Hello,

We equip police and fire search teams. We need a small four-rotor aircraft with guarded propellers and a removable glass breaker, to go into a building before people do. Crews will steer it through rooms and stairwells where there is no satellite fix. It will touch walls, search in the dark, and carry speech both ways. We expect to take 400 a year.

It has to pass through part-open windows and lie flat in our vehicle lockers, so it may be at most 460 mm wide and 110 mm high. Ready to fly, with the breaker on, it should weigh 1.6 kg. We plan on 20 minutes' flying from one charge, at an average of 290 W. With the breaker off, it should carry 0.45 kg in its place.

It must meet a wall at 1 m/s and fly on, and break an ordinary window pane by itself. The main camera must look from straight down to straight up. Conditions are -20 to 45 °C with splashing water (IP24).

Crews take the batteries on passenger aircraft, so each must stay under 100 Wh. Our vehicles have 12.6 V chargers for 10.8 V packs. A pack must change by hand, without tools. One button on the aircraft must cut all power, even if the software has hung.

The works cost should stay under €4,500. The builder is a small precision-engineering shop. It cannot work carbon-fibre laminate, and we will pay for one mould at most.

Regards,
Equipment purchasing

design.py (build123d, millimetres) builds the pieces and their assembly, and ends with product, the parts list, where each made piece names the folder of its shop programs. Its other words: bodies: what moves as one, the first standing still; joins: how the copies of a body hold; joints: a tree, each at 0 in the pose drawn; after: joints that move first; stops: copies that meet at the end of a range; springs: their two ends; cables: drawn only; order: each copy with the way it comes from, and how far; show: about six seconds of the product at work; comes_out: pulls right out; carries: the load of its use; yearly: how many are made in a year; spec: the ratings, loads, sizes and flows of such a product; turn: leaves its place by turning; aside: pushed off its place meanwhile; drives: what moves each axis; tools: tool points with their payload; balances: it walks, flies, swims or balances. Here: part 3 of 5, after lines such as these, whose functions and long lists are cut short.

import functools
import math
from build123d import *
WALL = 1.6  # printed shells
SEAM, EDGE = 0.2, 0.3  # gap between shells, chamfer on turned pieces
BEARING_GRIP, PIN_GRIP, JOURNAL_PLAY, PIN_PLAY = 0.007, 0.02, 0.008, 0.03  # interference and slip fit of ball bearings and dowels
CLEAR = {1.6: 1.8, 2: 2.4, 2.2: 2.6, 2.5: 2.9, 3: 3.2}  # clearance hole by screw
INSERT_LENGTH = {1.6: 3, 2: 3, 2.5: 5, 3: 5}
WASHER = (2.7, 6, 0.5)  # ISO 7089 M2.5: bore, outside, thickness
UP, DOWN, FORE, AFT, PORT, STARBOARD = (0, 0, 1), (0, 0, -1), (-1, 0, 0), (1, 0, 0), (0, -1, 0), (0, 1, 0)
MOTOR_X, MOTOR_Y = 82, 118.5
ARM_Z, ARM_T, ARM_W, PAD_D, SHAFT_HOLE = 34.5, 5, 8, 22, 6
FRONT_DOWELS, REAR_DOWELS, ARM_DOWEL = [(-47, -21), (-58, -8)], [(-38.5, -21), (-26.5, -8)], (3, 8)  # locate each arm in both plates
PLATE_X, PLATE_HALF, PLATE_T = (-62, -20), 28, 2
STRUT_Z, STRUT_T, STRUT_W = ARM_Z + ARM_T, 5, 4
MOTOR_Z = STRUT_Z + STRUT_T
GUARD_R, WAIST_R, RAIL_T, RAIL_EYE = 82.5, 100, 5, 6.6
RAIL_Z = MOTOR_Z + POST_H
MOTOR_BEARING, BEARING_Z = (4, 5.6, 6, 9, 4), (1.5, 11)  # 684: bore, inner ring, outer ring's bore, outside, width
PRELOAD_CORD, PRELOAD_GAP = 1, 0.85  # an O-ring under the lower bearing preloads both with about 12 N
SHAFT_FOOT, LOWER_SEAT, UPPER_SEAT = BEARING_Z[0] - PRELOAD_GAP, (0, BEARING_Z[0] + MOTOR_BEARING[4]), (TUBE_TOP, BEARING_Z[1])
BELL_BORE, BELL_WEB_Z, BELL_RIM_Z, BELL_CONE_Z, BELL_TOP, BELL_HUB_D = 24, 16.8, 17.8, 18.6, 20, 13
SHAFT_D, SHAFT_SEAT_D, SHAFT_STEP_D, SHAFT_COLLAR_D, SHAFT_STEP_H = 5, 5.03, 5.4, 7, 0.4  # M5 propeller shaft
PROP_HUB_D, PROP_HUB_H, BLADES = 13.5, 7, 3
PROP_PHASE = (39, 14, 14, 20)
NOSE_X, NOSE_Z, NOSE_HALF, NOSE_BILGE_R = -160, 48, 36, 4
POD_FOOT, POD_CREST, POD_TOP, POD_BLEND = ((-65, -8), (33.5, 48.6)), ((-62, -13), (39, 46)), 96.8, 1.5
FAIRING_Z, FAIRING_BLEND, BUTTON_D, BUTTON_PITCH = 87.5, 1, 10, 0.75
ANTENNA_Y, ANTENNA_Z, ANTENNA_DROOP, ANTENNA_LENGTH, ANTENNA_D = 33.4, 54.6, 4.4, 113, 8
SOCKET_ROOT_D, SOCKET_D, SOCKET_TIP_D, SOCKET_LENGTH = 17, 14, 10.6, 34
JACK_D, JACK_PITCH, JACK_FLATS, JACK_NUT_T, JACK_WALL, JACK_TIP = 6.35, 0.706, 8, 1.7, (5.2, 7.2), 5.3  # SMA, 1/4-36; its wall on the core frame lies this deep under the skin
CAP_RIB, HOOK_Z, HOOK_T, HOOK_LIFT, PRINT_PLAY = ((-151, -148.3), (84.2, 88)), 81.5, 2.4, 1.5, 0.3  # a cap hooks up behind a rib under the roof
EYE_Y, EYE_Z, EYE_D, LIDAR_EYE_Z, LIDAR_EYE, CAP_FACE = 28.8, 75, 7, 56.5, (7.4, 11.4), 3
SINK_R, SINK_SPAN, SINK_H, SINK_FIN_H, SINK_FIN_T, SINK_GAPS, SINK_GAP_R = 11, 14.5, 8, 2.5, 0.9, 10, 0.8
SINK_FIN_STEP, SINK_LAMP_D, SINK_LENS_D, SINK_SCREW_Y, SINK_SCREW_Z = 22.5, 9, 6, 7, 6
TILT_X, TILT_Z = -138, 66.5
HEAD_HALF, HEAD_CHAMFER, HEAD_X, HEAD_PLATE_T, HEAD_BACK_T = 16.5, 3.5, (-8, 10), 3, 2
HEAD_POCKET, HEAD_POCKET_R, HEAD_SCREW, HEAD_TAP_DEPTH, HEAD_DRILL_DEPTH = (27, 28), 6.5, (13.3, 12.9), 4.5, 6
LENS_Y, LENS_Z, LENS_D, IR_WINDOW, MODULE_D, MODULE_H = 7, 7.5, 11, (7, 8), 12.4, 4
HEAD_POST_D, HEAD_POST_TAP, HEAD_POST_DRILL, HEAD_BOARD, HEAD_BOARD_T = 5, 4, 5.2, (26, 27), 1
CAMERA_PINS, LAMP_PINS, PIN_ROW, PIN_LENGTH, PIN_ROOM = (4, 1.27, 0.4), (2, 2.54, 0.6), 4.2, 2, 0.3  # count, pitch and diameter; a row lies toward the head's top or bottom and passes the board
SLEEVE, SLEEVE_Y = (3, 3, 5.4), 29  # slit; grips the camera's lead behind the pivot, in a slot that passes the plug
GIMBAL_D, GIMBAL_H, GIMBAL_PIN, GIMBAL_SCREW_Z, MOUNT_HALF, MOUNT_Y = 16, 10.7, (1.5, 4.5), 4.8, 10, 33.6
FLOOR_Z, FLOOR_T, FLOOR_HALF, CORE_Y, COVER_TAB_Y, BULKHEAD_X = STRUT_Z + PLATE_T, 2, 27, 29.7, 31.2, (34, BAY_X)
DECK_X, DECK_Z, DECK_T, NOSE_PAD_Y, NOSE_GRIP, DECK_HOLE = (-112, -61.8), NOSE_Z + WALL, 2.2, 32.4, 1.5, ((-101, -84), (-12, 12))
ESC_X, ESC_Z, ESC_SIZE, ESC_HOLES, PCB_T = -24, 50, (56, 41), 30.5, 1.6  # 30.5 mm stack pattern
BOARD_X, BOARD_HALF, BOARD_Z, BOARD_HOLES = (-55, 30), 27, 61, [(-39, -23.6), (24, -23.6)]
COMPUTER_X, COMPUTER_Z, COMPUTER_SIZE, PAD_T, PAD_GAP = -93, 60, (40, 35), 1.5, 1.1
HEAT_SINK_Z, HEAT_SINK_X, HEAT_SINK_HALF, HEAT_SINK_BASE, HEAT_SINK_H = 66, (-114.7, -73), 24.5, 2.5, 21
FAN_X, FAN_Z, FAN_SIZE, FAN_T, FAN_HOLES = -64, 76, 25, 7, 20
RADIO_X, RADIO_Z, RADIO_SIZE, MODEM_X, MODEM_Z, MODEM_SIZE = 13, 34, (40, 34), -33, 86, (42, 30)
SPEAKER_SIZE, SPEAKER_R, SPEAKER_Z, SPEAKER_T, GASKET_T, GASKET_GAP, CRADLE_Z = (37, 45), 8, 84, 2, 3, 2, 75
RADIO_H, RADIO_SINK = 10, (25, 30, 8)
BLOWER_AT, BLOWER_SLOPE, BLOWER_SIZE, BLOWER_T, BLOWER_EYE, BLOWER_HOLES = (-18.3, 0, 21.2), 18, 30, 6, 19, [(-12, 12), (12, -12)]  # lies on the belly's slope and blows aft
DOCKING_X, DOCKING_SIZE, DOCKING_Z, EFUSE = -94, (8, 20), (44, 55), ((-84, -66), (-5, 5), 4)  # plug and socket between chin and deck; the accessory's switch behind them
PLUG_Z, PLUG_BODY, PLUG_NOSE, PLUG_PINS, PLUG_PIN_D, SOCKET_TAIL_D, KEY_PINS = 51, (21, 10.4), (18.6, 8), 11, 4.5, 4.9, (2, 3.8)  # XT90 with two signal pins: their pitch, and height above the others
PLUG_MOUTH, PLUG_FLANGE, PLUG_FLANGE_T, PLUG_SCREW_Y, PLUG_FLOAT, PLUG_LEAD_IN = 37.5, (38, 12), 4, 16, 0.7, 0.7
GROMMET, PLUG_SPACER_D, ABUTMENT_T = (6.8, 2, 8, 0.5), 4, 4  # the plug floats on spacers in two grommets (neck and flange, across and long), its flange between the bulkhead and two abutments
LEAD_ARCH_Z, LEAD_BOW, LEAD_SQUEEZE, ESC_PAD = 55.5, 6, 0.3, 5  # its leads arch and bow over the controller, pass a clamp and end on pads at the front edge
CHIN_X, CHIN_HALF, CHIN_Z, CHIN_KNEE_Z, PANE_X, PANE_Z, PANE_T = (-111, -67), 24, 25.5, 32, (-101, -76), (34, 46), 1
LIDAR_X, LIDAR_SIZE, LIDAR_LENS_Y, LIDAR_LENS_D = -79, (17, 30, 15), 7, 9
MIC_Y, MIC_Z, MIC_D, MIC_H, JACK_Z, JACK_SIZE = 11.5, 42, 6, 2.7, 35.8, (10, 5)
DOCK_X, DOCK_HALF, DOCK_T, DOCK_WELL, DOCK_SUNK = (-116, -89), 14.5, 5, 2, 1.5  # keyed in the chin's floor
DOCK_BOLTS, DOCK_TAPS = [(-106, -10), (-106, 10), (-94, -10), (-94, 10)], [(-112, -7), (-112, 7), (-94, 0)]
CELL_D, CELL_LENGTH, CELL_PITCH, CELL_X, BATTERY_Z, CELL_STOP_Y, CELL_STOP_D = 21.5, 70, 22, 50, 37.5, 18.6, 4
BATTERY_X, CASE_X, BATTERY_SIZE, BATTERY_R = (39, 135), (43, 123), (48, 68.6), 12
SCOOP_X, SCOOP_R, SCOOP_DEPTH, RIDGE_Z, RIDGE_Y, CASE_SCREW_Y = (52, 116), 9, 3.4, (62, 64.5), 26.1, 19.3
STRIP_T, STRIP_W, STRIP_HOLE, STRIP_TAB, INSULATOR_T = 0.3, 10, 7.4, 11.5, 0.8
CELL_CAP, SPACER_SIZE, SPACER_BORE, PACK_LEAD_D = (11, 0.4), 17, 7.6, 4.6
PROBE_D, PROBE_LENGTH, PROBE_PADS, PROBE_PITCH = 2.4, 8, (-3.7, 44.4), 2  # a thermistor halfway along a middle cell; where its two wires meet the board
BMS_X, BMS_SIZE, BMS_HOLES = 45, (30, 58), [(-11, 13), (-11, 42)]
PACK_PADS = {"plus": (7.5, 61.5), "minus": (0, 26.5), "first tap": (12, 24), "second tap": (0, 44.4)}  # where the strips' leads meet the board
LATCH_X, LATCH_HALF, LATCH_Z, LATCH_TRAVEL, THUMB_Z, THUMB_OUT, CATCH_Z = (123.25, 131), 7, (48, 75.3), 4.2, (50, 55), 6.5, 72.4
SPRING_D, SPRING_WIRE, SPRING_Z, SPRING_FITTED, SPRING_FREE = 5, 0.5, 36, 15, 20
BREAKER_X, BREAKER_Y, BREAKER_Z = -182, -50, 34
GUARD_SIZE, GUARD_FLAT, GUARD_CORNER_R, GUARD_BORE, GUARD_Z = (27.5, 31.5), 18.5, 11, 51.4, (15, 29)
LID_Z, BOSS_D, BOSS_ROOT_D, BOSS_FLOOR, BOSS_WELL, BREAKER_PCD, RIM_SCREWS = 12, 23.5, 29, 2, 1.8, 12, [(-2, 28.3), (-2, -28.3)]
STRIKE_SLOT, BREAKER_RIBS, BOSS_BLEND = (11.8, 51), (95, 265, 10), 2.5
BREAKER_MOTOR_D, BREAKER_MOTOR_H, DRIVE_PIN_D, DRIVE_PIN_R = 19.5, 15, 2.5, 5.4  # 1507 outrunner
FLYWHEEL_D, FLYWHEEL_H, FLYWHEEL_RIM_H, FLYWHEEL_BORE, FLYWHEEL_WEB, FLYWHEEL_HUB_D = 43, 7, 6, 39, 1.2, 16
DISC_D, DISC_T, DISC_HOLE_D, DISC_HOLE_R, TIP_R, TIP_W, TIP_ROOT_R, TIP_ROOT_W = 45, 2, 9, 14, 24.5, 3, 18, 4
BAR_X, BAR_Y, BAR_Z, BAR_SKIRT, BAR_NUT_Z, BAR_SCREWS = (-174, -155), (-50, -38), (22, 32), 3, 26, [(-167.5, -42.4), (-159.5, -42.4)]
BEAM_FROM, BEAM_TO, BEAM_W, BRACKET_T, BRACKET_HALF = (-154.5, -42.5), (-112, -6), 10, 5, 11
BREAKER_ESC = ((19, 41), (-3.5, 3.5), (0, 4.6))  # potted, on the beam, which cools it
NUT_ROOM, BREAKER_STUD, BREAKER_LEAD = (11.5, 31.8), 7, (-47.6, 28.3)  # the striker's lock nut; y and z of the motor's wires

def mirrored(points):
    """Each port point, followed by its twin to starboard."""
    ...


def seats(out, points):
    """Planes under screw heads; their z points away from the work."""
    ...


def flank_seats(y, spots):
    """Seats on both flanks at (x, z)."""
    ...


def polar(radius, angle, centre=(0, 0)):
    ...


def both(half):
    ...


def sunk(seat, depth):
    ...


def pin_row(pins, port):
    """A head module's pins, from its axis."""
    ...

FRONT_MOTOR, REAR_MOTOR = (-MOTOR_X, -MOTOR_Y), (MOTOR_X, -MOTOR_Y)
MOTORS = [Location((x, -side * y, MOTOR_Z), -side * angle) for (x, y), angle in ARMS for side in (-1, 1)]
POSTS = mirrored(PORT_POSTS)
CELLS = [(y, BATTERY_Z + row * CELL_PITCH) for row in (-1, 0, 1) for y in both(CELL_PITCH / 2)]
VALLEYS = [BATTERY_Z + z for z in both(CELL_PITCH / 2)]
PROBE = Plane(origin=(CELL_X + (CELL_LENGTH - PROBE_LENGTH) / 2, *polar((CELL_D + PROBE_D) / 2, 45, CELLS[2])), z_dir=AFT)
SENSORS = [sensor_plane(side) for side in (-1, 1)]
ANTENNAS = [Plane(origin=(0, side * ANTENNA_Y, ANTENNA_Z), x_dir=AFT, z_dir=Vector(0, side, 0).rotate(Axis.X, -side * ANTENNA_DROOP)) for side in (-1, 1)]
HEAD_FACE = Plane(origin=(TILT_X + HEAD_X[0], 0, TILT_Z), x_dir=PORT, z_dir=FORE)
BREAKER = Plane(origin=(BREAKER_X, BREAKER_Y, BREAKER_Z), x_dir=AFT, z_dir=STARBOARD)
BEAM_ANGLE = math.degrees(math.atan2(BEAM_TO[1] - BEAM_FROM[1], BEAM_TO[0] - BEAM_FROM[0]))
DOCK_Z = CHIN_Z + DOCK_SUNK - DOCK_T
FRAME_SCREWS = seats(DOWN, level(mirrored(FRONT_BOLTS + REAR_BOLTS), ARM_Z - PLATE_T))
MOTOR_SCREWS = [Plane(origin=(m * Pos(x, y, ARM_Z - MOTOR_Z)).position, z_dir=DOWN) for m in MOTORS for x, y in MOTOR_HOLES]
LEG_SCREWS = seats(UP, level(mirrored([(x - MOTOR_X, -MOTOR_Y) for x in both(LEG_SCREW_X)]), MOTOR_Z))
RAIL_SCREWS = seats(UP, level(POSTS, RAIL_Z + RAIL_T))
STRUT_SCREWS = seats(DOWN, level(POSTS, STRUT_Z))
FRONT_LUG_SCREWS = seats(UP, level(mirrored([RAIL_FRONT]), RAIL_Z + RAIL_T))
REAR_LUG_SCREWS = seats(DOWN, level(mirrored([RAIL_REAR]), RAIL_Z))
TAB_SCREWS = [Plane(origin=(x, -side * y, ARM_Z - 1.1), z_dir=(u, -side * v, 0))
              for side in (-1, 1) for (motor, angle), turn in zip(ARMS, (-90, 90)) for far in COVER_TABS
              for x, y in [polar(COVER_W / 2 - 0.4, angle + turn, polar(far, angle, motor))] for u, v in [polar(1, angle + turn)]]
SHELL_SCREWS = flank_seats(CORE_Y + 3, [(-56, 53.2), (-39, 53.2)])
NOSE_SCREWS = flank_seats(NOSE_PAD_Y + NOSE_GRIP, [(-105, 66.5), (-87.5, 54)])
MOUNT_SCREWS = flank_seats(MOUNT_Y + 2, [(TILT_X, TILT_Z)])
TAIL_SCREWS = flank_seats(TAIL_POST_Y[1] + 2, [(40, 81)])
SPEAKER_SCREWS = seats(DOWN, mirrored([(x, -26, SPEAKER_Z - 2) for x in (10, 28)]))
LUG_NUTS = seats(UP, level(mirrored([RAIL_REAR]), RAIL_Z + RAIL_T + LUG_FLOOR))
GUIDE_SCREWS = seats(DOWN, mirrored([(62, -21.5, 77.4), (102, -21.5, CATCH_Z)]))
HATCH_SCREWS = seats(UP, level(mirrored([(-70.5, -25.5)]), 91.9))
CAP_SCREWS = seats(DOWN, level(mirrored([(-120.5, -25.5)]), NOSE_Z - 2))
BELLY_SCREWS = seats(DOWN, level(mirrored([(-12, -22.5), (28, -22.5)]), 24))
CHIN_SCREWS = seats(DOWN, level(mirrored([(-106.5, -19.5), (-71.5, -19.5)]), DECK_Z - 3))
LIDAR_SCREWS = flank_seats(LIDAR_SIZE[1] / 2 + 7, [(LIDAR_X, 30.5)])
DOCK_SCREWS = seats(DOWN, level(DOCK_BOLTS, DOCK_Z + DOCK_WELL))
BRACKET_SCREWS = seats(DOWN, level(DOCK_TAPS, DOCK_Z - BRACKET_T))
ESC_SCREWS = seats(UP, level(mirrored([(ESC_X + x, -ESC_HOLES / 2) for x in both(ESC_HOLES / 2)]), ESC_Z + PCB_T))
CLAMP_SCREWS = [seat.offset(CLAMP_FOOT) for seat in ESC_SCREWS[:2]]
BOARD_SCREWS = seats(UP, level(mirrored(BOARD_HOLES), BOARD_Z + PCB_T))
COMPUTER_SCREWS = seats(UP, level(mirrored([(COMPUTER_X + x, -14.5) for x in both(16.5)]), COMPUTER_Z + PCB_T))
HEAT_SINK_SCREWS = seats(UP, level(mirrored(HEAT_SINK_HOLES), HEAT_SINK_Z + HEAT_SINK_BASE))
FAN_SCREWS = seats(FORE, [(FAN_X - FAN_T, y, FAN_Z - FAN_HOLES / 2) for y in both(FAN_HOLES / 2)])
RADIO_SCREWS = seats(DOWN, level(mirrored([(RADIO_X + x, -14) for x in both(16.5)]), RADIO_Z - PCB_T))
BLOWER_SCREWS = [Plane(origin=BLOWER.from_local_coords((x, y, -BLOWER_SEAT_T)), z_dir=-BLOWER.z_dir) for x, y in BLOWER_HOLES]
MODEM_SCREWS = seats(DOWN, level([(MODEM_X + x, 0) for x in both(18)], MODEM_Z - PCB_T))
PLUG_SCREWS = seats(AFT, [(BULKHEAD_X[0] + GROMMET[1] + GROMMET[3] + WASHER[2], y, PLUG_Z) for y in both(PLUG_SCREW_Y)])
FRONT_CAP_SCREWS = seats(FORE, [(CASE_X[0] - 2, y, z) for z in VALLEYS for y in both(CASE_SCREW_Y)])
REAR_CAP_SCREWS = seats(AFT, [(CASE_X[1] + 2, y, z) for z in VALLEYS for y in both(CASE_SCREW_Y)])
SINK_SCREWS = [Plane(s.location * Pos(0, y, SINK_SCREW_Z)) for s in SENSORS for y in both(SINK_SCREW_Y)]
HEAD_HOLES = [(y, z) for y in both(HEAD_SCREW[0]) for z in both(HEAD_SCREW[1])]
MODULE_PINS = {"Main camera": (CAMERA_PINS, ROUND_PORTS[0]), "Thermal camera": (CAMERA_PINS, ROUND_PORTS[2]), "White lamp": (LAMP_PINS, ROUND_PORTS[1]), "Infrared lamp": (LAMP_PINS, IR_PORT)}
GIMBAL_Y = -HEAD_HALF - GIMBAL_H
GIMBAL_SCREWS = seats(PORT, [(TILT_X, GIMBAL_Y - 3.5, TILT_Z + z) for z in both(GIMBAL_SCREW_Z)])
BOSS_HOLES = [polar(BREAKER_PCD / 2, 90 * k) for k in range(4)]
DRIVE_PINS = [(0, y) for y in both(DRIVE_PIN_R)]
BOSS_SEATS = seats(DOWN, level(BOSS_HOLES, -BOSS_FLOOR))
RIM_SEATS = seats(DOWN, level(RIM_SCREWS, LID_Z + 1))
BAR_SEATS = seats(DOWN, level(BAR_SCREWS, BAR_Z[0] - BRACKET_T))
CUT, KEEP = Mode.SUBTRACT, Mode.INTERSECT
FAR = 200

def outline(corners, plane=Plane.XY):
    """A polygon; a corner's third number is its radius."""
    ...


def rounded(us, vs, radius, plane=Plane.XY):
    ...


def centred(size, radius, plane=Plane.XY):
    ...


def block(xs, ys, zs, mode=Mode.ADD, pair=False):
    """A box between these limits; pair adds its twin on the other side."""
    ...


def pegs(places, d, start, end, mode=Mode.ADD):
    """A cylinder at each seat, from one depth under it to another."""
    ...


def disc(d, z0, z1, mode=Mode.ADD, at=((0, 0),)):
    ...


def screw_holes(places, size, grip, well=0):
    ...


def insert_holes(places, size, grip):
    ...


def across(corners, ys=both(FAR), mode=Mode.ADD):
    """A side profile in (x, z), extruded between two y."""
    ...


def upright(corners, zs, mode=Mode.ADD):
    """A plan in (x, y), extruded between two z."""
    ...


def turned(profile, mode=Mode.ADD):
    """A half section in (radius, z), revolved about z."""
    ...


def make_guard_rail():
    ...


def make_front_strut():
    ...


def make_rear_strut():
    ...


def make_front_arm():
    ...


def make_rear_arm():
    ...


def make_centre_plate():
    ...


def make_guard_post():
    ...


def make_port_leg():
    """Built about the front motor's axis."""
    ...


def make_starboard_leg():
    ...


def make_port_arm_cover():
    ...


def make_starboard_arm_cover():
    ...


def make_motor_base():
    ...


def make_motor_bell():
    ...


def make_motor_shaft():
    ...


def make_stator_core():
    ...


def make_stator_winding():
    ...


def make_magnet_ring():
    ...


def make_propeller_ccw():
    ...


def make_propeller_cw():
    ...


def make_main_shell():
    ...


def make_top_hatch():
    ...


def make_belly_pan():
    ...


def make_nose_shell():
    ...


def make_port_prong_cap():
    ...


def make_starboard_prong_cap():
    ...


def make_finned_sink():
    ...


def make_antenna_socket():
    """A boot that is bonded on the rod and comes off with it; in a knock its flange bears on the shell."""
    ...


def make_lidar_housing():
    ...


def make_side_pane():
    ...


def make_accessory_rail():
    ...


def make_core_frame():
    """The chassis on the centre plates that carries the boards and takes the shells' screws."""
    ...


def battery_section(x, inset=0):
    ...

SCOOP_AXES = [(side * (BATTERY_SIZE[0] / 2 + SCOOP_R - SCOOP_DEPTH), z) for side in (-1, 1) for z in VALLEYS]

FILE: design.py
def make_battery_rear_cap():
    start, end, play = CASE_X[1], BATTERY_X[1], PRINT_PLAY
    with BuildPart() as cap:
        extrude(battery_section(start), end - start)
        fillet(cap.faces().sort_by(Axis.X)[-1].edges(), 2.5)
        pegs(seats(AFT, [(end, y + math.copysign(2.2, y), z) for y, z in SCOOP_AXES]), 2 * SCOOP_R, 0, end - start - 2.5, CUT)
        # the latch's channel, its spring's pocket and hollows
        block((start, LATCH_X[1] + play), both(LATCH_HALF + play), (LATCH_Z[0] - LATCH_TRAVEL, FAR), CUT)
        block((start, sum(LATCH_X) / 2 + SPRING_D / 2 + play), both(SPRING_D / 2 + play), (SPRING_Z, LATCH_Z[0]), CUT)
        block((start, end), both(LATCH_HALF - 2 + play), (THUMB_Z[0] - LATCH_TRAVEL - 0.5, THUMB_Z[1]), CUT)
        extrude(rounded(both(15), (8, SPRING_Z - 2), 6, Plane.YZ.offset(start)), end - start - 2, mode=CUT)
        block((start, end - 2), (LATCH_HALF + 2, 15), (SPRING_Z, 66), CUT, pair=True)
        screw_holes(REAR_CAP_SCREWS, 2.2, 2, well=12)
    return cap.part


def make_battery_latch():
    (front, back), (foot, top) = LATCH_X, LATCH_Z
    with BuildPart() as latch:
        across([(front, foot), (back, foot), (back, top), (back - 1, top), (front, top - 4)], both(LATCH_HALF))
        tip, (low, high) = BATTERY_X[1] + THUMB_OUT, THUMB_Z
        ribs = [(tip - 2 * k + dx, high + dz) for k in range(3) for dx, dz in ((0, 0), (-0.9, 0), (-1.5, -0.9), (-2, -0.9))]
        across([(back, low), (tip, low, 1.5), *ribs, (ribs[-1][0], high), (back, high)], both(LATCH_HALF - 2))
        disc(SPRING_D + 0.5, foot, SPRING_Z + SPRING_FITTED, CUT, [(sum(LATCH_X) / 2, 0)])
    return latch.part


def make_latch_spring():
    with BuildPart() as spring:
        disc(SPRING_D, 0, SPRING_FITTED)
        disc(SPRING_D - 2 * SPRING_WIRE, 0, SPRING_FITTED, CUT)
    return spring.part


def make_cell_link():
    with BuildPart() as link:
        extrude(centred((CELL_PITCH + STRIP_W,) * 2, 3), STRIP_T)
        disc(STRIP_HOLE, 0, STRIP_T, CUT)
    return link.part


def make_cell_terminal():
    a, b = (CELL_PITCH + STRIP_W) / 2, STRIP_W / 2
    with BuildPart() as terminal:
        upright([(-a, -b, 3), (a, -b, 3), (a, b, 3), (b, b, 2), (b, STRIP_TAB, 2), (-b, STRIP_TAB, 2), (-b, b, 2), (-a, b, 3)], (0, STRIP_T))
    return terminal.part


def make_pack_insulator():
    """A wall between strips and battery board. The board sits on its four pegs, where the leads are soldered from the front before the cap closes on it; a bush lines the link's hole."""
    holes, stand = [(side * y, z - BATTERY_Z) for y, z in BMS_HOLES for side in (1, -1)], CELL_X - STRIP_T - BMS_X - PCB_T
    pads = {name: [(-y, z - BATTERY_Z)] for name, (y, z) in PACK_PADS.items()}
    with BuildPart() as wall:
        extrude(centred(BMS_SIZE, 3), INSULATOR_T)
        disc(5, 0, stand, at=holes)
        disc(2.4, stand, stand + PCB_T + 1, at=holes)
        chamfer(wall.edges().group_by(Axis.Z)[-1], 0.4)
        disc(STRIP_HOLE - 0.4, -3, 0, at=pads["minus"])
        disc(PACK_LEAD_D + 0.4, -3, INSULATOR_T, CUT, pads["plus"] + pads["minus"])
        disc(3, 0, INSULATOR_T, CUT, pads["first tap"] + pads["second tap"])
        with BuildSketch(), Locations((-PROBE_PADS[0] - 1, PROBE_PADS[1] - BATTERY_Z + 0.8)):
            RectangleRounded(PROBE_PITCH + 4, 3.6, 1.2)
        extrude(amount=INSULATOR_T, mode=CUT)
    return wall.part


def make_cell_spacer():
    """Four cells are bonded to it and so kept apart; leads run through its bore, and a window leaves room for the thermistor."""
    with BuildPart() as spacer:
        with BuildSketch():
            Rectangle(SPACER_SIZE, SPACER_SIZE)
            Circle(SPACER_BORE / 2, mode=CUT)
            with GridLocations(CELL_PITCH, CELL_PITCH, 2, 2):
                Circle(CELL_D / 2 + 0.05, mode=CUT)
        extrude(amount=CELL_LENGTH)
        block([PROBE.origin.Y + y for y in both(PROBE_D / 2 + PRINT_PLAY)], (-SPACER_SIZE, PROBE.origin.Z - VALLEYS[1] + PROBE_D / 2), [CELL_LENGTH / 2 + z for z in both(PROBE_LENGTH)], CUT)
    return spacer.part


# ---- Circuit boards, bare
def make_main_board():
    with BuildPart() as board:
        extrude(rounded(BOARD_X, both(BOARD_HALF), 3), PCB_T)
        disc(2.7, 0, PCB_T, CUT, mirrored(BOARD_HOLES))
    return board.part


def make_battery_board():
    with BuildPart() as board:
        extrude(centred(BMS_SIZE, 3), PCB_T)
        disc(2.7, 0, PCB_T, CUT, [(side * y, z - BATTERY_Z) for y, z in BMS_HOLES for side in (1, -1)])
        disc(SOCKET_TAIL_D + 0.1, 0, PCB_T, CUT, [(x, PLUG_Z - BATTERY_Z) for x in both(PLUG_PINS / 2)])
        disc(4.4, 0, PCB_T, CUT, [(-y, z - BATTERY_Z) for y, z in (PACK_PADS["plus"], PACK_PADS["minus"])])
    return board.part


def make_camera_board():
    with BuildPart() as board:
        extrude(centred(HEAD_BOARD, HEAD_POCKET_R - 0.5), HEAD_BOARD_T)
        disc(2.2, 0, HEAD_BOARD_T, CUT)
        for pins, port in MODULE_PINS.values():
            disc(pins[2] + PIN_ROOM, 0, HEAD_BOARD_T, CUT, [(port[0] + x, port[1] + y) for x, y in pin_row(pins, port)])
    return board.part


# ---- Glass breaker
def guard_outline(z, inset=0):
    with BuildSketch(Plane.XY.offset(z)) as sketch:
        Ellipse(GUARD_SIZE[0] - inset, GUARD_SIZE[1] - inset)
        with Locations((inset - GUARD_FLAT, 0)):
            Rectangle(FAR, FAR, align=(Align.MAX, Align.CENTER), mode=CUT)
        fillet(sketch.vertices().group_by(Axis.X)[0], GUARD_CORNER_R - inset)
    return sketch.sketch


def breaker_box(xs, ys, zs):
    """A box in the aircraft's frame, as limits in the breaker's."""
    return zip(*[tuple(BREAKER.to_local_coords(Vector(corner))) for corner in zip(xs, ys, zs)])


def bracket_plan(gap=0):
    """A pad under the rail, the beam, and the tongue under the breaker's bar."""
    tongue = (BAR_Y[0] + WALL + SEAM - gap, BAR_Y[1] - SEAM + gap)
    edge = lambda hand, y: (BEAM_FROM[0] + (y - BEAM_FROM[1]) / math.tan(math.radians(BEAM_ANGLE)) + hand * (BEAM_W / 2 + gap) / math.sin(math.radians(BEAM_ANGLE)), y)
    front, back, tip = DOCK_X[0] - 1, DOCK_X[1], BAR_X[0] + 2 - gap
    return [(tip, tongue[0], 2), (*edge(1, tongue[0]), 5), (*edge(1, -BRACKET_HALF), 4), (back, -BRACKET_HALF, 3), (back, BRACKET_HALF, 3), (front, BRACKET_HALF, 3),
            (front, BEAM_FROM[1] + (front - edge(-1, BEAM_FROM[1])[0]) * math.tan(math.radians(BEAM_ANGLE)), 8), (*edge(-1, tongue[1]), 3), (tip, tongue[1], 2)]


def make_breaker_body():
    flats, nut = PLAIN_NUT
    with BuildPart() as rebate:  # keys the bracket's tongue
        upright(bracket_plan(SEAM), (0, BAR_Z[0]))
    with BuildPart() as body:
        extrude(guard_outline(LID_Z), GUARD_Z[0] - LID_Z)
        fillet(body.faces().sort_by(Axis.Z)[0].edges(), 1.2)
        extrude(guard_outline(LID_Z, 5.5), 0.8, mode=CUT)
        turned([(0, -BOSS_FLOOR - BOSS_WELL), (BOSS_D / 2, -BOSS_FLOOR - BOSS_WELL, 1.2), (BOSS_ROOT_D / 2, LID_Z + 0.75, BOSS_BLEND), (BOSS_ROOT_D / 2 + BOSS_BLEND + 0.5, LID_Z + 0.9), (BOSS_ROOT_D / 2 + BOSS_BLEND + 0.5, LID_Z + 1), (0, LID_Z + 1)])
        for angle in BREAKER_RIBS:
            rib = Plane(origin=(0, 0, 0), x_dir=(*polar(1, angle), 0), z_dir=(*polar(1, angle - 90), 0))
            reach = 25 if angle > 45 else 22
            extrude(outline([(11, 0), (reach, LID_Z + 0.2), (reach, LID_Z + 1), (11, LID_Z + 1)], rib), 0.8, both=True)
        block(*breaker_box(BAR_X, (BAR_Y[0], BAR_Y[1] + 1), (BAR_Z[0] - BAR_SKIRT, BAR_Z[1])))
        with Locations(BREAKER.location.inverse()):
            add(rebate.part, mode=CUT)
        disc(BREAKER_MOTOR_D + 2, 0, GUARD_Z[0], CUT)
        block(*breaker_box((BREAKER_X + 4, BAR_X[1]), [BREAKER_LEAD[0] + y for y in both(1.1)], [BREAKER_LEAD[1] + z for z in both(2.7)]), CUT)  # way for the motor's three wires
        screw_holes(BOSS_SEATS, 2, BOSS_FLOOR)
        pegs(BOSS_SEATS, 4.2, -BOSS_WELL, 0, CUT)
        pegs(RIM_SEATS, 4.2, -2, 0, CUT)
        screw_holes(RIM_SEATS, 2, 2)
        screw_holes([Plane(BREAKER.location.inverse() * s.location) for s in BAR_SEATS], 3, 12.5)
        for x, y in BAR_SCREWS:  # each nut slides in from the side that the guard closes
            block(*breaker_box([x + v for v in both(flats / 2 + 0.15)], (y - 0.6 * flats, BREAKER_Y + GUARD_Z[0]), (BAR_NUT_Z, BAR_NUT_Z + nut + PRINT_PLAY)), CUT)
    return body.part


def make_breaker_guard():
    start, end = GUARD_Z
    with BuildPart() as guard:
        extrude(guard_outline(start), end - start)
        fillet(guard.faces().sort_by(Axis.Z)[-1].edges(), 2.5)
        turned([(0, end), (NUT_ROOM[0] / 2 + WALL + 1, end), (NUT_ROOM[0] / 2 + WALL, NUT_ROOM[1] + WALL, 1.5), (0, NUT_ROOM[1] + WALL)])
        disc(NUT_ROOM[0], start, NUT_ROOM[1], CUT)
        disc(GUARD_BORE, start, end - WALL, CUT)
        # the front wall is open where the striker passes
        extrude(rounded(both(STRIKE_SLOT[1] / 2), (start - 3, start + STRIKE_SLOT[0]), 3, Plane.YZ.offset(-10)), 10, dir=FORE, mode=CUT)
        insert_holes(RIM_SEATS, 2, 2)
    return guard.part


def flywheel_profile():
    hub, rim, lip = FLYWHEEL_HUB_D / 2, FLYWHEEL_D / 2, FLYWHEEL_H - FLYWHEEL_RIM_H
    return [(hub - EDGE, 0), (hub, EDGE), (hub, lip), (rim - EDGE, lip), (rim, lip + EDGE), (rim, FLYWHEEL_H - EDGE), (rim - EDGE, FLYWHEEL_H)]


def make_flywheel():
    with BuildPart() as wheel:
        turned([(0, 0), *flywheel_profile(), (0, FLYWHEEL_H)])
        with BuildSketch():
            Circle(FLYWHEEL_BORE / 2)
            Circle(FLYWHEEL_HUB_D / 2, mode=CUT)
        extrude(amount=FLYWHEEL_H - FLYWHEEL_WEB, mode=CUT)
        disc(SHAFT_D, 0, FLYWHEEL_H, CUT)
        disc(DRIVE_PIN_D - PIN_GRIP, 0, FLYWHEEL_H, CUT, DRIVE_PINS)
    return wheel.part


def make_striker_disc():
    with BuildPart() as striker:
        disc(DISC_D, 0, DISC_T)
        disc(SHAFT_D, 0, DISC_T, CUT)
        disc(DRIVE_PIN_D + 0.2, 0, DISC_T, CUT, DRIVE_PINS)
        disc(DISC_HOLE_D, 0, DISC_T, CUT, [polar(DISC_HOLE_R, 45 + 90 * k) for k in range(4)])
        root, neck = TIP_ROOT_W / 2 + 0.05, TIP_W / 2 + 0.05
        for end in (-1, 1):  # dovetails lock the tips in
            upright([(end * x, y) for x, y in ((TIP_ROOT_R, -root), (DISC_D / 2, -neck), (TIP_R, 0), (DISC_D / 2, neck), (TIP_ROOT_R, root))], (0, DISC_T), CUT)
    return striker.part


def make_carbide_tip():
    with BuildPart() as tip:
        upright([(TIP_ROOT_R, -TIP_ROOT_W / 2), (DISC_D / 2, -TIP_W / 2), (TIP_R, TIP_W / 2 - 0.3), (TIP_R, TIP_W / 2), (DISC_D / 2, TIP_W / 2), (TIP_ROOT_R, TIP_ROOT_W / 2)], (0, DISC_T))
    return tip.part


def make_breaker_bracket():
    with BuildPart() as bracket:
        upright(bracket_plan(), (0, BRACKET_T))
        disc(CLEAR[3], 0, BRACKET_T, CUT, BAR_SCREWS + DOCK_TAPS)
    return bracket.part


# ---- Standard parts
SCREW_HEADS = {  # diameter and height of the head by standard and size
    "ISO4762": {1.6: (3, 1.6), 2: (3.8, 2)}, "ISO7045": {2: (4, 1.6)}, "ISO7380": {2.5: (4.7, 1.4), 3: (5.7, 1.65)},
    "ISO10642": {2: (4.5, 1.24)}, "TAPPING": {2.2: (4.2, 1.8), 2.9: (5.6, 2.4)}}
LOCK_NUTS = {3: (5.5, 2.4, 4), 5: (8, 4.7, 6.2)}  # across flats, height of the hexagon, and overall
PLAIN_NUT = (5.5, 2.4)  # ISO 4032 M3


@functools.cache
def make_screw(standard, d, length):
    (head, height), shank = SCREW_HEADS[standard][d], d / 2
    head /= 2
    crown = {"ISO4762": [(head, 0), (head, height - 0.2), (head - 0.2, height), (0, height)], "ISO10642": [(head, 0), (0, 0)],
             "ISO7380": [(head, 0), (head, 0.2), (0.8 * head, 0.62 * height), (0.42 * head, height), (0, height)]}.get(standard, [(head, 0), (head, 0.45 * height), (0.6 * head, height), (0, height)])
    point = [(0.2, -length), (shank, 0.8 * d - length)] if standard == "TAPPING" else [(shank - 0.25, -length), (shank, 0.25 - length)]
    top = crown[-1][1]
    with BuildPart() as screw:
        turned([(0, -length), *point, (shank, -height if standard == "ISO10642" else 0), *crown])
        with BuildSketch(Plane.XY.offset(top)):
            if standard in ("ISO7045", "TAPPING"):
                Rectangle(d, 0.25 * d)
                Rectangle(0.25 * d, d)
            else:
                RegularPolygon(0.36 * d, 6, major_radius=False)
        extrude(amount=-0.6 * height, mode=CUT)
    return screw.part


@functools.cache
def make_ring(bore, outside, z0, z1):
    with BuildPart() as ring:
        disc(outside, z0, z1)
        disc(bore, z0, z1, CUT)
    return ring.part


def make_insert(size):
    return make_ring(size, size + 1, -INSERT_LENGTH[size], 0)


def make_inner_ring(bearing):
    return make_ring(*bearing[:2], 0, bearing[4])


def make_outer_ring(bearing):
    return make_ring(*bearing[2:4], 0, bearing[4])


def make_propeller_nut():
    with BuildPart() as nut:
        with BuildSketch():
            RegularPolygon(4, 6, major_radius=False)
        extrude(amount=5.6)
        turned([(0, 0), (5.9, 0), (5.9, 0.7), (3.9, 1.7), (3.9, 6.6), (3.1, 7.5), (0, 7.5)])
        disc(SHAFT_D, 0, 7.5, CUT)
    return nut.part


def make_lock_nut(d):
    flats, metal, height = LOCK_NUTS[d]
    with BuildPart() as nut:
        with BuildSketch():
            RegularPolygon(flats / 2, 6, major_radius=False)
        extrude(amount=metal)
        turned([(0, metal), (0.47 * flats, metal), (0.4 * flats, height), (0, height)])
        disc(d, 0, height, CUT)
    return nut.part


def make_plain_nut(d, flats, height):
    with BuildPart() as nut:
        with BuildSketch():
            RegularPolygon(flats / 2, 6, major_radius=False)
        extrude(amount=height)
        disc(d, 0, height, CUT)
    return nut.part


def make_dowel(d, length):
    with BuildPart() as pin:
        disc(d, 0, length)
        chamfer(pin.edges().filter_by(GeomType.CIRCLE), d / 10)
    return pin.part


def make_washer():
    return make_ring(*WASHER[:2], 0, WASHER[2])


def make_preload_ring():
    with BuildPart() as ring:
        Torus((MOTOR_BEARING[0] + PRELOAD_CORD) / 2, PRELOAD_CORD / 2)
    return ring.part


# ---- Bought units, to their outside sizes
def make_cell():
    cap, shoulder = CELL_CAP[0] / 2, CELL_LENGTH - CELL_CAP[1]
    with BuildPart() as cell:
        turned([(0, 0), (CELL_D / 2, 0, 0.8), (CELL_D / 2, shoulder, 0.8), (cap, shoulder), (cap, CELL_LENGTH), (0, CELL_LENGTH)])
    return cell.part


def make_cell_ring():
    """Lies between the can's rim and the strip on the plus cap."""
    return make_ring(CELL_CAP[0] + 0.4, CELL_D, CELL_LENGTH - CELL_CAP[1], CELL_LENGTH)


def make_cell_probe():
    with BuildPart() as probe:
        turned([(0, 0), (PROBE_D / 2, 0), (PROBE_D / 2, PROBE_LENGTH, 1), (0, PROBE_LENGTH)])
    return probe.part


def plug_block(size, xs, mode=Mode.ADD):
    block(xs, both(size[0] / 2), both(size[1] / 2), mode)


def plug_pins(d, xs, mode=Mode.ADD):
    pegs(seats(FORE, [(0, y, 0) for y in both(PLUG_PINS / 2)]), d, *xs, mode)


def make_battery_socket():
    with BuildPart() as socket:
        plug_block(PLUG_BODY, (PLUG_MOUTH, BMS_X))
        plug_block(PLUG_NOSE, (PLUG_MOUTH - 7.5, PLUG_MOUTH))
        chamfer(socket.faces().sort_by(Axis.X)[0].edges(), PLUG_LEAD_IN)
        plug_pins(SOCKET_TAIL_D, (BMS_X, BMS_X + PCB_T + 0.6))
        plug_pins(PLUG_PIN_D, (PLUG_MOUTH - 7.5, PLUG_MOUTH), CUT)
    return socket.part


def make_power_plug():
    flange = (BULKHEAD_X[0] - PLUG_FLANGE_T, BULKHEAD_X[0])
    with BuildPart() as plug:
        plug_block(PLUG_BODY, (PLUG_MOUTH - 15.5, PLUG_MOUTH))
        plug_block(PLUG_FLANGE, flange)
        plug_block([v + 0.2 for v in PLUG_NOSE], (PLUG_MOUTH - 7.7, PLUG_MOUTH), CUT)
        chamfer(plug.faces().sort_by(Axis.X)[-1].inner_wires()[0].edges(), PLUG_LEAD_IN)
        plug_pins(PLUG_PIN_D, (PLUG_MOUTH - 19.5, PLUG_MOUTH - 1))
        pegs(seats(FORE, [(0, s.origin.Y, 0) for s in PLUG_SCREWS]), 2.5, *flange, CUT)
    return plug.part


def make_plug_grommet():
    neck, length, flange, thickness = GROMMET
    with BuildPart() as grommet:
        disc(flange, -thickness, 0)
        disc(neck, -thickness - length, 0)
        disc(PLUG_SPACER_D, -thickness - length, 0, CUT)
    return grommet.part


def make_plug_spacer():
    return make_ring(WASHER[0], PLUG_SPACER_D, -GROMMET[1] - GROMMET[3], 0)


def docking_block(grow, zs, mode=Mode.ADD):
    block(*[both(v / 2 + grow) for v in DOCKING_SIZE], zs, mode)


def make_chin_socket():
    deck_top = DECK_Z + DECK_T
    with BuildPart() as socket:
        docking_block(0, (DECK_Z, DOCKING_Z[1]))
        docking_block(1.2, (deck_top, deck_top + 1))
        docking_block(-1.2, (DECK_Z, DOCKING_Z[1] - 1), CUT)
        chamfer(socket.faces().sort_by(Axis.Z)[0].inner_wires()[0].edges(), PLUG_LEAD_IN)
    return socket.part


def make_chin_plug():
    with BuildPart() as plug:
        docking_block(0, (DOCKING_Z[0], DECK_Z - PRINT_PLAY))
        docking_block(-1.5, (DOCKING_Z[0], DOCKING_Z[1] - 1.5))
        chamfer(plug.faces().sort_by(Axis.Z)[-1].edges(), PLUG_LEAD_IN)
    return plug.part


def make_accessory_switch():
    with BuildPart() as switch:
        block(*EFUSE[:2], (0, EFUSE[2]))
    return switch.part


def make_radio_sink():
    length, width, height = RADIO_SINK
    with BuildPart() as sink:
        block(both(length / 2), both(width / 2), (-1.5, 0))
        with Locations((0, 0, -height / 2)), GridLocations(0, (width - 0.8) / 9, 1, 10):
            Box(length, 0.8, height)
    return sink.part


def make_motor_controller():
    length, width = ESC_SIZE
    with BuildPart() as controller:
        extrude(centred(ESC_SIZE, 2), PCB_T)
        with Locations((0, 0, PCB_T + 0.5)), GridLocations(3.9, 24, 6, 2), GridLocations(0, 4.2, 1, 2):  # power transistors
            Box(3.3, 3.3, 1)
        with Locations((0, 0, PCB_T + 0.45)), GridLocations(10, 0, 4, 1):  # a controller for each channel
            Box(5, 5, 0.9)
        block((-length / 2, 4 - length / 2), both(2.2), (PCB_T, 4.5))  # accessory output
        block((-length / 2, ESC_PAD - length / 2), [PLUG_PINS / 2 + y for y in both(PACK_LEAD_D / 2)], (PCB_T, PCB_T + PACK_LEAD_D - 1), pair=True)  # battery pads with their solder
        block((length / 2 - 7, length / 2 - 2), (9, 19), (PCB_T, 3.5))  # harness socket
        pegs(seats(PORT, [(-length / 2 - 3.6, 4.5, 2.8)]), 8, 0, 16)  # capacitor
        disc(3.2, 0, PCB_T, CUT, [(x, y) for x in both(ESC_HOLES / 2) for y in both(ESC_HOLES / 2)])
    return controller.part


def make_computer():
    with BuildPart() as computer:
        extrude(centred(COMPUTER_SIZE, 2), PCB_T)
        block(both(11), both(11), (PCB_T, HEAT_SINK_Z - PAD_GAP - COMPUTER_Z))
        block(both(8), (13.5, COMPUTER_SIZE[1] / 2), (PCB_T, 4), pair=True)
        block((16, COMPUTER_SIZE[0] / 2), both(6), (PCB_T, 3.4))
        disc(CLEAR[2.2], 0, PCB_T, CUT, [(s.origin.X - COMPUTER_X, s.origin.Y) for s in COMPUTER_SCREWS])
    return computer.part


def make_thermal_pad():
    with BuildPart() as pad:
        block(both(10), both(10), (0, PAD_T))
    return pad.part


def make_fan_frame():
    with BuildPart() as frame:
        extrude(centred((FAN_SIZE, FAN_SIZE), 2), FAN_T)
        disc(FAN_SIZE - 1.2, 0, FAN_T, CUT)
        disc(11, 0, 1.2)
        block(both(FAN_SIZE / 2 - 0.3), both(0.8), (0, 1))
        block(both(0.8), both(FAN_SIZE / 2 - 0.3), (0, 1))
        disc(3, 0, 5)
        disc(CLEAR[2.2], 0, FAN_T, CUT, [(x, y) for x in both(FAN_HOLES / 2) for y in both(FAN_HOLES / 2)])
    return frame.part


def make_fan_impeller():
    with BuildPart() as impeller:
        disc(11, 1.5, FAN_T - 0.3)
        with PolarLocations(8.1, 7), Locations(Location((0, 0, 4.1), (40, 0, 0))):
            Box(6.2, 6, 0.5)
        disc(3.1, 1.5, 5, CUT)
    return impeller.part


def make_blower_case():
    skin, scroll = 0.7, BLOWER_SIZE / 2 - 1.5
    with BuildPart() as case:
        extrude(centred((BLOWER_SIZE,) * 2, 2), BLOWER_T)
        disc(2 * scroll, skin, BLOWER_T - skin, CUT)
        block((0, BLOWER_SIZE), (4 - scroll, scroll - 0.5), (skin, BLOWER_T - skin), CUT)
        disc(BLOWER_EYE, 0, skin, CUT)
        disc(3, 2, BLOWER_T)
        disc(2, 0, BLOWER_T, CUT, BLOWER_HOLES)
    return case.part


def make_blower_wheel():
    low, high = 1.1, BLOWER_T - 1
    with BuildPart() as wheel:
        disc(11, low, high)
        disc(23, high - 0.6, high)
        with PolarLocations(9.5, 17), Locations((0, 0, (low + high) / 2)):
            Box(3.6, 0.5, high - low)
        disc(3.1, 2, high, CUT)
    return wheel.part


def module(size, shield, height, holes):
    """A shielded board that hangs from its screws."""
    with BuildPart() as unit:
        extrude(centred(size, 2), -PCB_T)
        extrude(centred(shield, 1), -height)
        disc(CLEAR[2.2], -PCB_T, 0, CUT, holes)
    return unit.part


def make_radio():
    return module(RADIO_SIZE, (27, RADIO_SIZE[1] - 2), RADIO_H, [(s.origin.X - RADIO_X, s.origin.Y) for s in RADIO_SCREWS])


def make_modem():
    return module(MODEM_SIZE, (29, MODEM_SIZE[1] - 2), 4, [(s.origin.X - MODEM_X, s.origin.Y) for s in MODEM_SCREWS])


def make_cellular_antenna():
    with BuildPart() as antenna:
        block((-58.5, -18.5), both(2.1), (POD_TOP - 8, POD_TOP - 2))
    return antenna.part


def make_rod_antenna():
    """Its plug bottoms on the jack's mating face, and on nothing else."""
    radius, tip = ANTENNA_D / 2, ANTENNA_LENGTH
    with BuildPart() as antenna:
        turned([(0, PRINT_PLAY), (radius, PRINT_PLAY), (radius, SOCKET_LENGTH + 2), (radius - 0.3, tip - 12), (radius - 0.7, tip - 11.6), (radius - 0.2, tip - 11.2), (radius - 0.2, tip, 2.2), (0, tip)])
        disc(JACK_D, PRINT_PLAY, JACK_TIP, CUT)
    return antenna.part


def make_antenna_jack():
    with BuildPart() as jack:
        with BuildSketch(Plane.XY.offset(-JACK_WALL[1])):
            RegularPolygon(JACK_FLATS / 2, 6, major_radius=False)
        extrude(amount=-1.6)
        disc(JACK_D, -JACK_WALL[1], JACK_TIP)
        disc(2.6, -JACK_WALL[1] - 2.2, 0)
    return jack.part


def make_power_button():
    with BuildPart() as button:
        turned([(0, -14), (4.3, -14), (4.3, -6), (BUTTON_D / 2, -6), (BUTTON_D / 2, 0), (5.7, 0), (5.7, 4.2), (6.4, 4.6), (6.4, 11.5, 1), (4.2, 11.5), (4.2, 12, 0.3), (0, 12)])
    return button.part


def make_loudspeaker():
    with BuildPart() as speaker:
        extrude(centred(SPEAKER_SIZE, SPEAKER_R), SPEAKER_T)
        turned([(0, -7), (8, -7), (8, -3.5), (16, 0), (0, 0)])
        turned([(0, 0.5), (5, -1.5), (14.5, SPEAKER_T), (0, SPEAKER_T)], CUT)
    return speaker.part


def optic(body, depth, barrel, length, dome=0.6):
    """A round module behind z = 0 with its lens barrel before it."""
    radius = barrel / 2
    with BuildPart() as unit:
        turned([(0, -depth), (body / 2, -depth), (body / 2, 0), (radius, 0), (radius, length), (radius - 0.7, length), (radius - 1, length - dome), (radius / 2, length - dome / 4), (0, length)])
    return unit.part


def with_pins(name, body):
    pins, port = MODULE_PINS[name]
    with BuildPart() as unit:
        add(body)
        disc(pins[2], -MODULE_H - PIN_LENGTH, -MODULE_H, at=pin_row(pins, port))
    return unit.part

def make_main_camera():
    return with_pins("Main camera", optic(MODULE_D, MODULE_H, LENS_D - 0.1, HEAD_PLATE_T + 9, dome=1.2))


def make_thermal_camera():
    return with_pins("Thermal camera", optic(MODULE_D, MODULE_H, LENS_D - 0.1, HEAD_PLATE_T + 0.6))


def make_white_lamp():
    return with_pins("White lamp", optic(MODULE_D, MODULE_H, LENS_D - 0.1, HEAD_PLATE_T + 0.3))


def make_infrared_lamp():
    with BuildPart() as lamp:
        disc(MODULE_D, -MODULE_H, 0)
        extrude(centred([v - 0.1 for v in IR_WINDOW], 1.6), HEAD_PLATE_T - 0.3)
    return with_pins("Infrared lamp", lamp.part)


def make_tracking_camera():
    return optic(9.6, 5, EYE_D - 0.1, CAP_FACE - 0.4)


def make_pod_camera():
    return optic(9, 3.5, SINK_LENS_D - 0.1, SINK_H - 0.2)


def make_pod_lamp():
    return optic(11, 2, SINK_LAMP_D - 0.1, SINK_H - 0.2)


def make_forward_lidar():
    with BuildPart() as lidar:
        extrude(centred((9.2, 12.4), 1.5), -7)
        extrude(centred([v - 0.2 for v in LIDAR_EYE], 2), CAP_FACE - 0.3)
    return lidar.part


def make_downward_lidar():
    length, width, height = LIDAR_SIZE
    with BuildPart() as lidar:
        extrude(centred((length, width), 2), height)
        disc(LIDAR_LENS_D, -1.8, 0, at=[(0, y) for y in both(LIDAR_LENS_Y)])
        pegs(flank_seats(width / 2, [(0, LIDAR_SCREWS[0].origin.Z - CHIN_Z - 2)]), 2, 0, 4, CUT)
    return lidar.part


def make_microphone():
    with BuildPart() as capsule:
        disc(MIC_D, -MIC_H, 0)
    return capsule.part


def make_accessory_socket():
    with BuildPart() as socket:
        plug_block(JACK_SIZE, (0, 6))
        plug_block([v + 1.6 for v in JACK_SIZE], (-0.8, 0))
        plug_block([v - 2 for v in JACK_SIZE], (-0.8, 4), CUT)
    return socket.part


def make_accessory_plug():
    with BuildPart() as plug:
        plug_block(JACK_SIZE, (-5, -0.8))
        plug_block([v - 2 + PIN_GRIP for v in JACK_SIZE], (-0.8, 3.8))
    return plug.part


def make_cable_sleeve():
    with BuildPart() as sleeve:
        Box(*SLEEVE)
        Cylinder(1, SLEEVE[0], rotation=(0, 90, 0), mode=CUT)
    return sleeve.part


def make_gimbal_stator():
    with BuildPart() as stator:
        disc(GIMBAL_D, 0, 4)
        disc(12.4, 4, 6.5)
        disc(1.6, 0, 3.4, CUT, [(0, z) for z in both(GIMBAL_SCREW_Z)])
    return stator.part


def make_gimbal_rotor():
    with BuildPart() as rotor:
        disc(GIMBAL_D, 4.2, GIMBAL_H)
        disc(12.5, 4.2, 6.5, CUT)
        disc(GIMBAL_PIN[0], GIMBAL_H, GIMBAL_H + 2, at=[(GIMBAL_PIN[1], 0)])
        disc(2, GIMBAL_H - 3.8, GIMBAL_H, CUT)
    return rotor.part


def make_breaker_stator():
    with BuildPart() as stator:
        disc(BREAKER_MOTOR_D - 1, 0, 3.6)
        disc(15, 3.6, 12)
        disc(2, 0, 3.6, CUT, BOSS_HOLES)
    return stator.part


def make_breaker_rotor():
    with BuildPart() as rotor:
        disc(BREAKER_MOTOR_D, 4, BREAKER_MOTOR_H)
        disc(15.1, 4, 12, CUT)
        disc(SHAFT_D, BREAKER_MOTOR_H, BREAKER_MOTOR_H + FLYWHEEL_H + DISC_T + BREAKER_STUD)
        disc(DRIVE_PIN_D + 0.1, BREAKER_MOTOR_H - 2, BREAKER_MOTOR_H, CUT, DRIVE_PINS)
    return rotor.part


def make_breaker_controller():
    with BuildPart() as controller:
        block(*BREAKER_ESC)
    return controller.part


# ---- Where the bought units stand
FLIP = Rot(180, 0, 0)
FAN = Plane(origin=(FAN_X - FAN_T, 0, FAN_Z), x_dir=STARBOARD, z_dir=AFT)  # its struts, the outlet, face the heat sink
GIMBAL = Plane(origin=(TILT_X, GIMBAL_Y, TILT_Z), x_dir=AFT, z_dir=STARBOARD)
PIVOT = Plane(origin=(TILT_X, 0, TILT_Z), x_dir=AFT, z_dir=STARBOARD)
EYES = seats(FORE, [(NOSE_X + CAP_FACE, y, EYE_Z) for y in both(EYE_Y)])
LIDAR_EYE_SEAT = Plane(origin=(NOSE_X + CAP_FACE, EYE_Y, LIDAR_EYE_Z), x_dir=STARBOARD, z_dir=FORE)
MICS = seats(FORE, [(CHIN_X[0] + 1, y, MIC_Z) for y in both(MIC_Y)])
PANES = [Plane(origin=(sum(PANE_X) / 2, side * (CHIN_HALF - PANE_T), sum(PANE_Z) / 2), x_dir=AFT, z_dir=(0, side, 0)) for side in (-1, 1)]
DOWELS = [Pos(x, y, ARM_Z + (ARM_T - ARM_DOWEL[1]) / 2) for x, y in mirrored(FRONT_DOWELS + REAR_DOWELS)]
SHAFT_SCREWS = [Plane(m * Pos(0, 0, SHAFT_FOOT - WASHER[2]) * FLIP) for m in MOTORS]
CELL_END = CELL_X + CELL_LENGTH
# the middle pair of cells lies the other way round; links join the pairs in series, with plus at the top front
CELL_SEATS = [Plane(origin=(CELL_X, y, z), z_dir=AFT) if z == BATTERY_Z else Plane(origin=(CELL_END, y, z), z_dir=FORE) for y, z in CELLS]
LINKS = [Plane(origin=(CELL_X, 0, VALLEYS[0]), x_dir=PORT, z_dir=FORE), Plane(origin=(CELL_END, 0, VALLEYS[1]), x_dir=STARBOARD, z_dir=AFT)]
TERMINALS = [Plane(origin=(CELL_X, 0, BATTERY_Z + CELL_PITCH), x_dir=STARBOARD, z_dir=FORE), Plane(origin=(CELL_END, 0, BATTERY_Z - CELL_PITCH), x_dir=STARBOARD, z_dir=AFT)]
PROPELLERS = [Location((m.position.X, m.position.Y, MOTOR_Z + BELL_TOP), phase) for m, phase in zip(MOTORS, PROP_PHASE)]
BEARING_SEATS = [m * Pos(0, 0, z) for m in MOTORS for z in BEARING_Z]
FLYWHEEL = BREAKER.location * Pos(0, 0, BREAKER_MOTOR_H)
STRIKER = FLYWHEEL * Pos(0, 0, FLYWHEEL_H)
STRIKER_TURN = Rot(0, 0, 20)

# Each fastening: standard, size, length, seats, and the grip before its insert. Machine screws without a lock nut are set with threadlocker
FASTENINGS = {
    "Frame": ("ISO7380", 3, 14, FRAME_SCREWS, 2 * PLATE_T + ARM_T),
    "Motor": ("ISO7380", 3, 14, MOTOR_SCREWS, None),
    "Shaft": ("ISO7380", 2.5, 5, SHAFT_SCREWS, None),
    "Leg": ("ISO4762", 2, 8, LEG_SCREWS, STRUT_T),
    "Strut": ("ISO7380", 3, 12, STRUT_SCREWS, None),
    "Rail": ("ISO7380", 3, 12, RAIL_SCREWS, None),
    "Front lug": ("ISO7380", 3, 10, FRONT_LUG_SCREWS, RAIL_T),
    "Rear lug": ("ISO7380", 3, 12, REAR_LUG_SCREWS, None),
    "Tab": ("TAPPING", 2.2, 14, TAB_SCREWS, None),
    "Shell": ("ISO7045", 2, 6, SHELL_SCREWS, 3.2),
    "Nose": ("ISO4762", 2, 5, NOSE_SCREWS, NOSE_GRIP),
    "Mount": ("ISO7045", 2, 5, MOUNT_SCREWS, 2),
    "Tail": ("ISO7045", 2, 5, TAIL_SCREWS, 2),
    "Speaker": ("TAPPING", 2.2, 6.5, SPEAKER_SCREWS, None),
    "Guide": ("TAPPING", 2.9, 9.5, GUIDE_SCREWS, None),
    "Hatch": ("ISO10642", 2, 6, HATCH_SCREWS, 3),
    "Cap": ("ISO4762", 2, 5, CAP_SCREWS, 2),
    "Belly": ("ISO4762", 2, 5, BELLY_SCREWS, 2),
    "Chin": ("ISO7380", 2.5, 8, CHIN_SCREWS, 3),
    "Lidar": ("ISO4762", 2, 10, LIDAR_SCREWS, None),
    "Dock": ("ISO7380", 3, 8, DOCK_SCREWS, DOCK_T - DOCK_WELL),
    "Bracket": ("ISO7380", 3, 10, BRACKET_SCREWS, None),
    "Controller": ("TAPPING", 2.9, 9.5, ESC_SCREWS[2:], None),
    "Clamp": ("TAPPING", 2.9, 13, CLAMP_SCREWS, None),
    "Board": ("TAPPING", 2.2, 6.5, BOARD_SCREWS, None),
    "Computer": ("TAPPING", 2.2, 6.5, COMPUTER_SCREWS, None),
    "Heat sink": ("TAPPING", 2.2, 9.5, HEAT_SINK_SCREWS, None),
    "Fan": ("TAPPING", 2.2, 13, FAN_SCREWS, None),
    "Radio": ("TAPPING", 2.2, 6.5, RADIO_SCREWS, None),
    "Blower": ("ISO7045", 2, 6, BLOWER_SCREWS, None),
    "Modem": ("TAPPING", 2.2, 6.5, MODEM_SCREWS, None),
    "Plug": ("ISO7380", 2.5, 6, PLUG_SCREWS, None),
    "Pack": ("TAPPING", 2.2, 6.5, FRONT_CAP_SCREWS + REAR_CAP_SCREWS, None),
    "Sink": ("ISO4762", 1.6, 8, SINK_SCREWS, SINK_SCREW_Z),
    "Head": ("ISO4762", 1.6, 6, [Plane(HEAD_FACE.location * Pos(y, z, HEAD_PLATE_T)) for y, z in HEAD_HOLES], None),
    "Head board": ("ISO4762", 2, 4, [Plane(HEAD_FACE.location * Pos(0, 0, -MODULE_H - HEAD_BOARD_T) * FLIP)], None),
    "Tilt": ("ISO4762", 2, 6, seats(STARBOARD, [(TILT_X, -HEAD_POCKET[0] / 2, TILT_Z)]), None),
    "Gimbal": ("ISO4762", 1.6, 6, GIMBAL_SCREWS, None),
    "Boss": ("ISO4762", 2, 5, [Plane(BREAKER.location * s.location) for s in BOSS_SEATS], None),
    "Rim": ("ISO4762", 2, 5, [Plane(BREAKER.location * s.location) for s in RIM_SEATS], 2),
    "Bar": ("ISO7380", 3, 12, BAR_SEATS, None),
}


def each(places, part):
    return [getattr(place, "location", place) * part for place in places]


def screws(name):
    standard, size, length, places, _ = FASTENINGS[name]
    return each(places, make_screw(standard, size, length))


def inserts(name):
    _, size, _, places, grip = FASTENINGS[name]
    return each([sunk(place, grip) for place in places], make_insert(size))


def port_and_starboard(x, y, z, thickness):
    """A flat piece, and the same turned over for the other side."""
    return [Pos(x, y, z), Pos(x, -y, z + thickness) * FLIP]


if __name__ == "__main__":
    assembly = Compound(children=[
        *each([Pos(0, 0, ARM_Z - PLATE_T), Pos(0, 0, STRUT_Z)], make_centre_plate()),  # Centre plate
        *each(port_and_starboard(*FRONT_MOTOR, ARM_Z, ARM_T), make_front_arm()),  # Front arm
        *each(port_and_starboard(*REAR_MOTOR, ARM_Z, ARM_T), make_rear_arm()),  # Rear arm
        *each(DOWELS, make_dowel(*ARM_DOWEL)),  # Arm dowel
        *each(port_and_starboard(*FRONT_MOTOR, STRUT_Z, STRUT_T), make_front_strut()),  # Front strut
        *each(port_and_starboard(*REAR_MOTOR, STRUT_Z, STRUT_T), make_rear_strut()),  # Rear strut
        *each([Pos(x, y, MOTOR_Z) for x, y in POSTS], make_guard_post()),  # Guard post
        *each(port_and_starboard(0, 0, RAIL_Z, RAIL_T), make_guard_rail()),  # Guard rail
        Pos(-MOTOR_X, -MOTOR_Y, 0) * make_port_leg(),  # Port leg-1
        Pos(-MOTOR_X, MOTOR_Y, 0) * make_starboard_leg(),  # Starboard leg-1
        Location() * make_port_arm_cover(),  # Port arm cover-1
        Location() * make_starboard_arm_cover(),  # Starboard arm cover-1
        *each(MOTORS, make_motor_base()),  # Motor base
        *each(MOTORS, make_stator_core()),  # Stator core
        *each(MOTORS, make_stator_winding()),  # Stator winding
        *each(BEARING_SEATS, make_outer_ring(MOTOR_BEARING)),  # Motor bearing outer
        *each(BEARING_SEATS, make_inner_ring(MOTOR_BEARING)),  # Motor bearing inner
        *each(MOTORS, make_motor_shaft()),  # Motor shaft
        *each([m * Pos(0, 0, SHAFT_FOOT + PRELOAD_GAP / 2) for m in MOTORS], make_preload_ring()),  # Preload ring
        *each([sunk(seat, WASHER[2]) for seat in SHAFT_SCREWS], make_washer()),  # Shaft washer
        *each(MOTORS, make_motor_bell()),  # Motor bell
        *each(MOTORS, make_magnet_ring()),  # Magnet ring
        *each(PROPELLERS[::3], make_propeller_cw()),  # Propeller CW
        *each(PROPELLERS[1:3], make_propeller_ccw()),  # Propeller CCW
        *each([p * Pos(0, 0, PROP_HUB_H) for p in PROPELLERS], make_propeller_nut()),  # Propeller nut
        Location() * make_core_frame(),  # Core frame-1
        Location() * make_main_shell(),  # Main shell-1
        *each(LUG_NUTS, make_lock_nut(3)),  # Lug nut
        Location() * make_top_hatch(),  # Top hatch-1
        Location() * make_belly_pan(),  # Belly pan-1
        Location() * make_nose_shell(),  # Nose shell-1
        Location() * make_port_prong_cap(),  # Port prong cap-1
        Location() * make_starboard_prong_cap(),  # Starboard prong cap-1
        *each(SENSORS, make_finned_sink()),  # Finned sink
        *each([s.location * Pos(-SINK_SPAN / 2, 0, 0) for s in SENSORS], make_pod_camera()),  # Pod camera
        *each([s.location * Pos(SINK_SPAN / 2, 0, 0) for s in SENSORS], make_pod_lamp()),  # Pod lamp
        *each(EYES, make_tracking_camera()),  # Tracking camera
        LIDAR_EYE_SEAT.location * make_forward_lidar(),  # Forward lidar-1
        Location() * make_lidar_housing(),  # Lidar housing-1
        *each(PANES, make_side_pane()),  # Side pane
        Pos(LIDAR_X, 0, CHIN_Z + 2) * make_downward_lidar(),  # Downward lidar-1
        *each(MICS, make_microphone()),  # Microphone
        Pos(CHIN_X[0], 0, JACK_Z) * make_accessory_socket(),  # Accessory socket-1
        Pos(0, 0, DOCK_Z) * make_accessory_rail(),  # Accessory rail-1
        Pos(DOCKING_X, 0, 0) * make_chin_plug(),  # Chin plug-1
        Pos(DOCKING_X, 0, 0) * make_chin_socket(),  # Chin socket-1
        Pos(0, 0, DECK_Z + DECK_T) * make_accessory_switch(),  # Accessory switch-1
        *each(ANTENNAS, make_antenna_socket()),  # Antenna socket
        *each([a.offset(-JACK_WALL[0]) for a in ANTENNAS], make_plain_nut(JACK_D, JACK_FLATS, JACK_NUT_T)),  # Jack nut
        *each(ANTENNAS, make_antenna_jack()),  # Antenna jack
        *each(ANTENNAS, make_rod_antenna()),  # Rod antenna
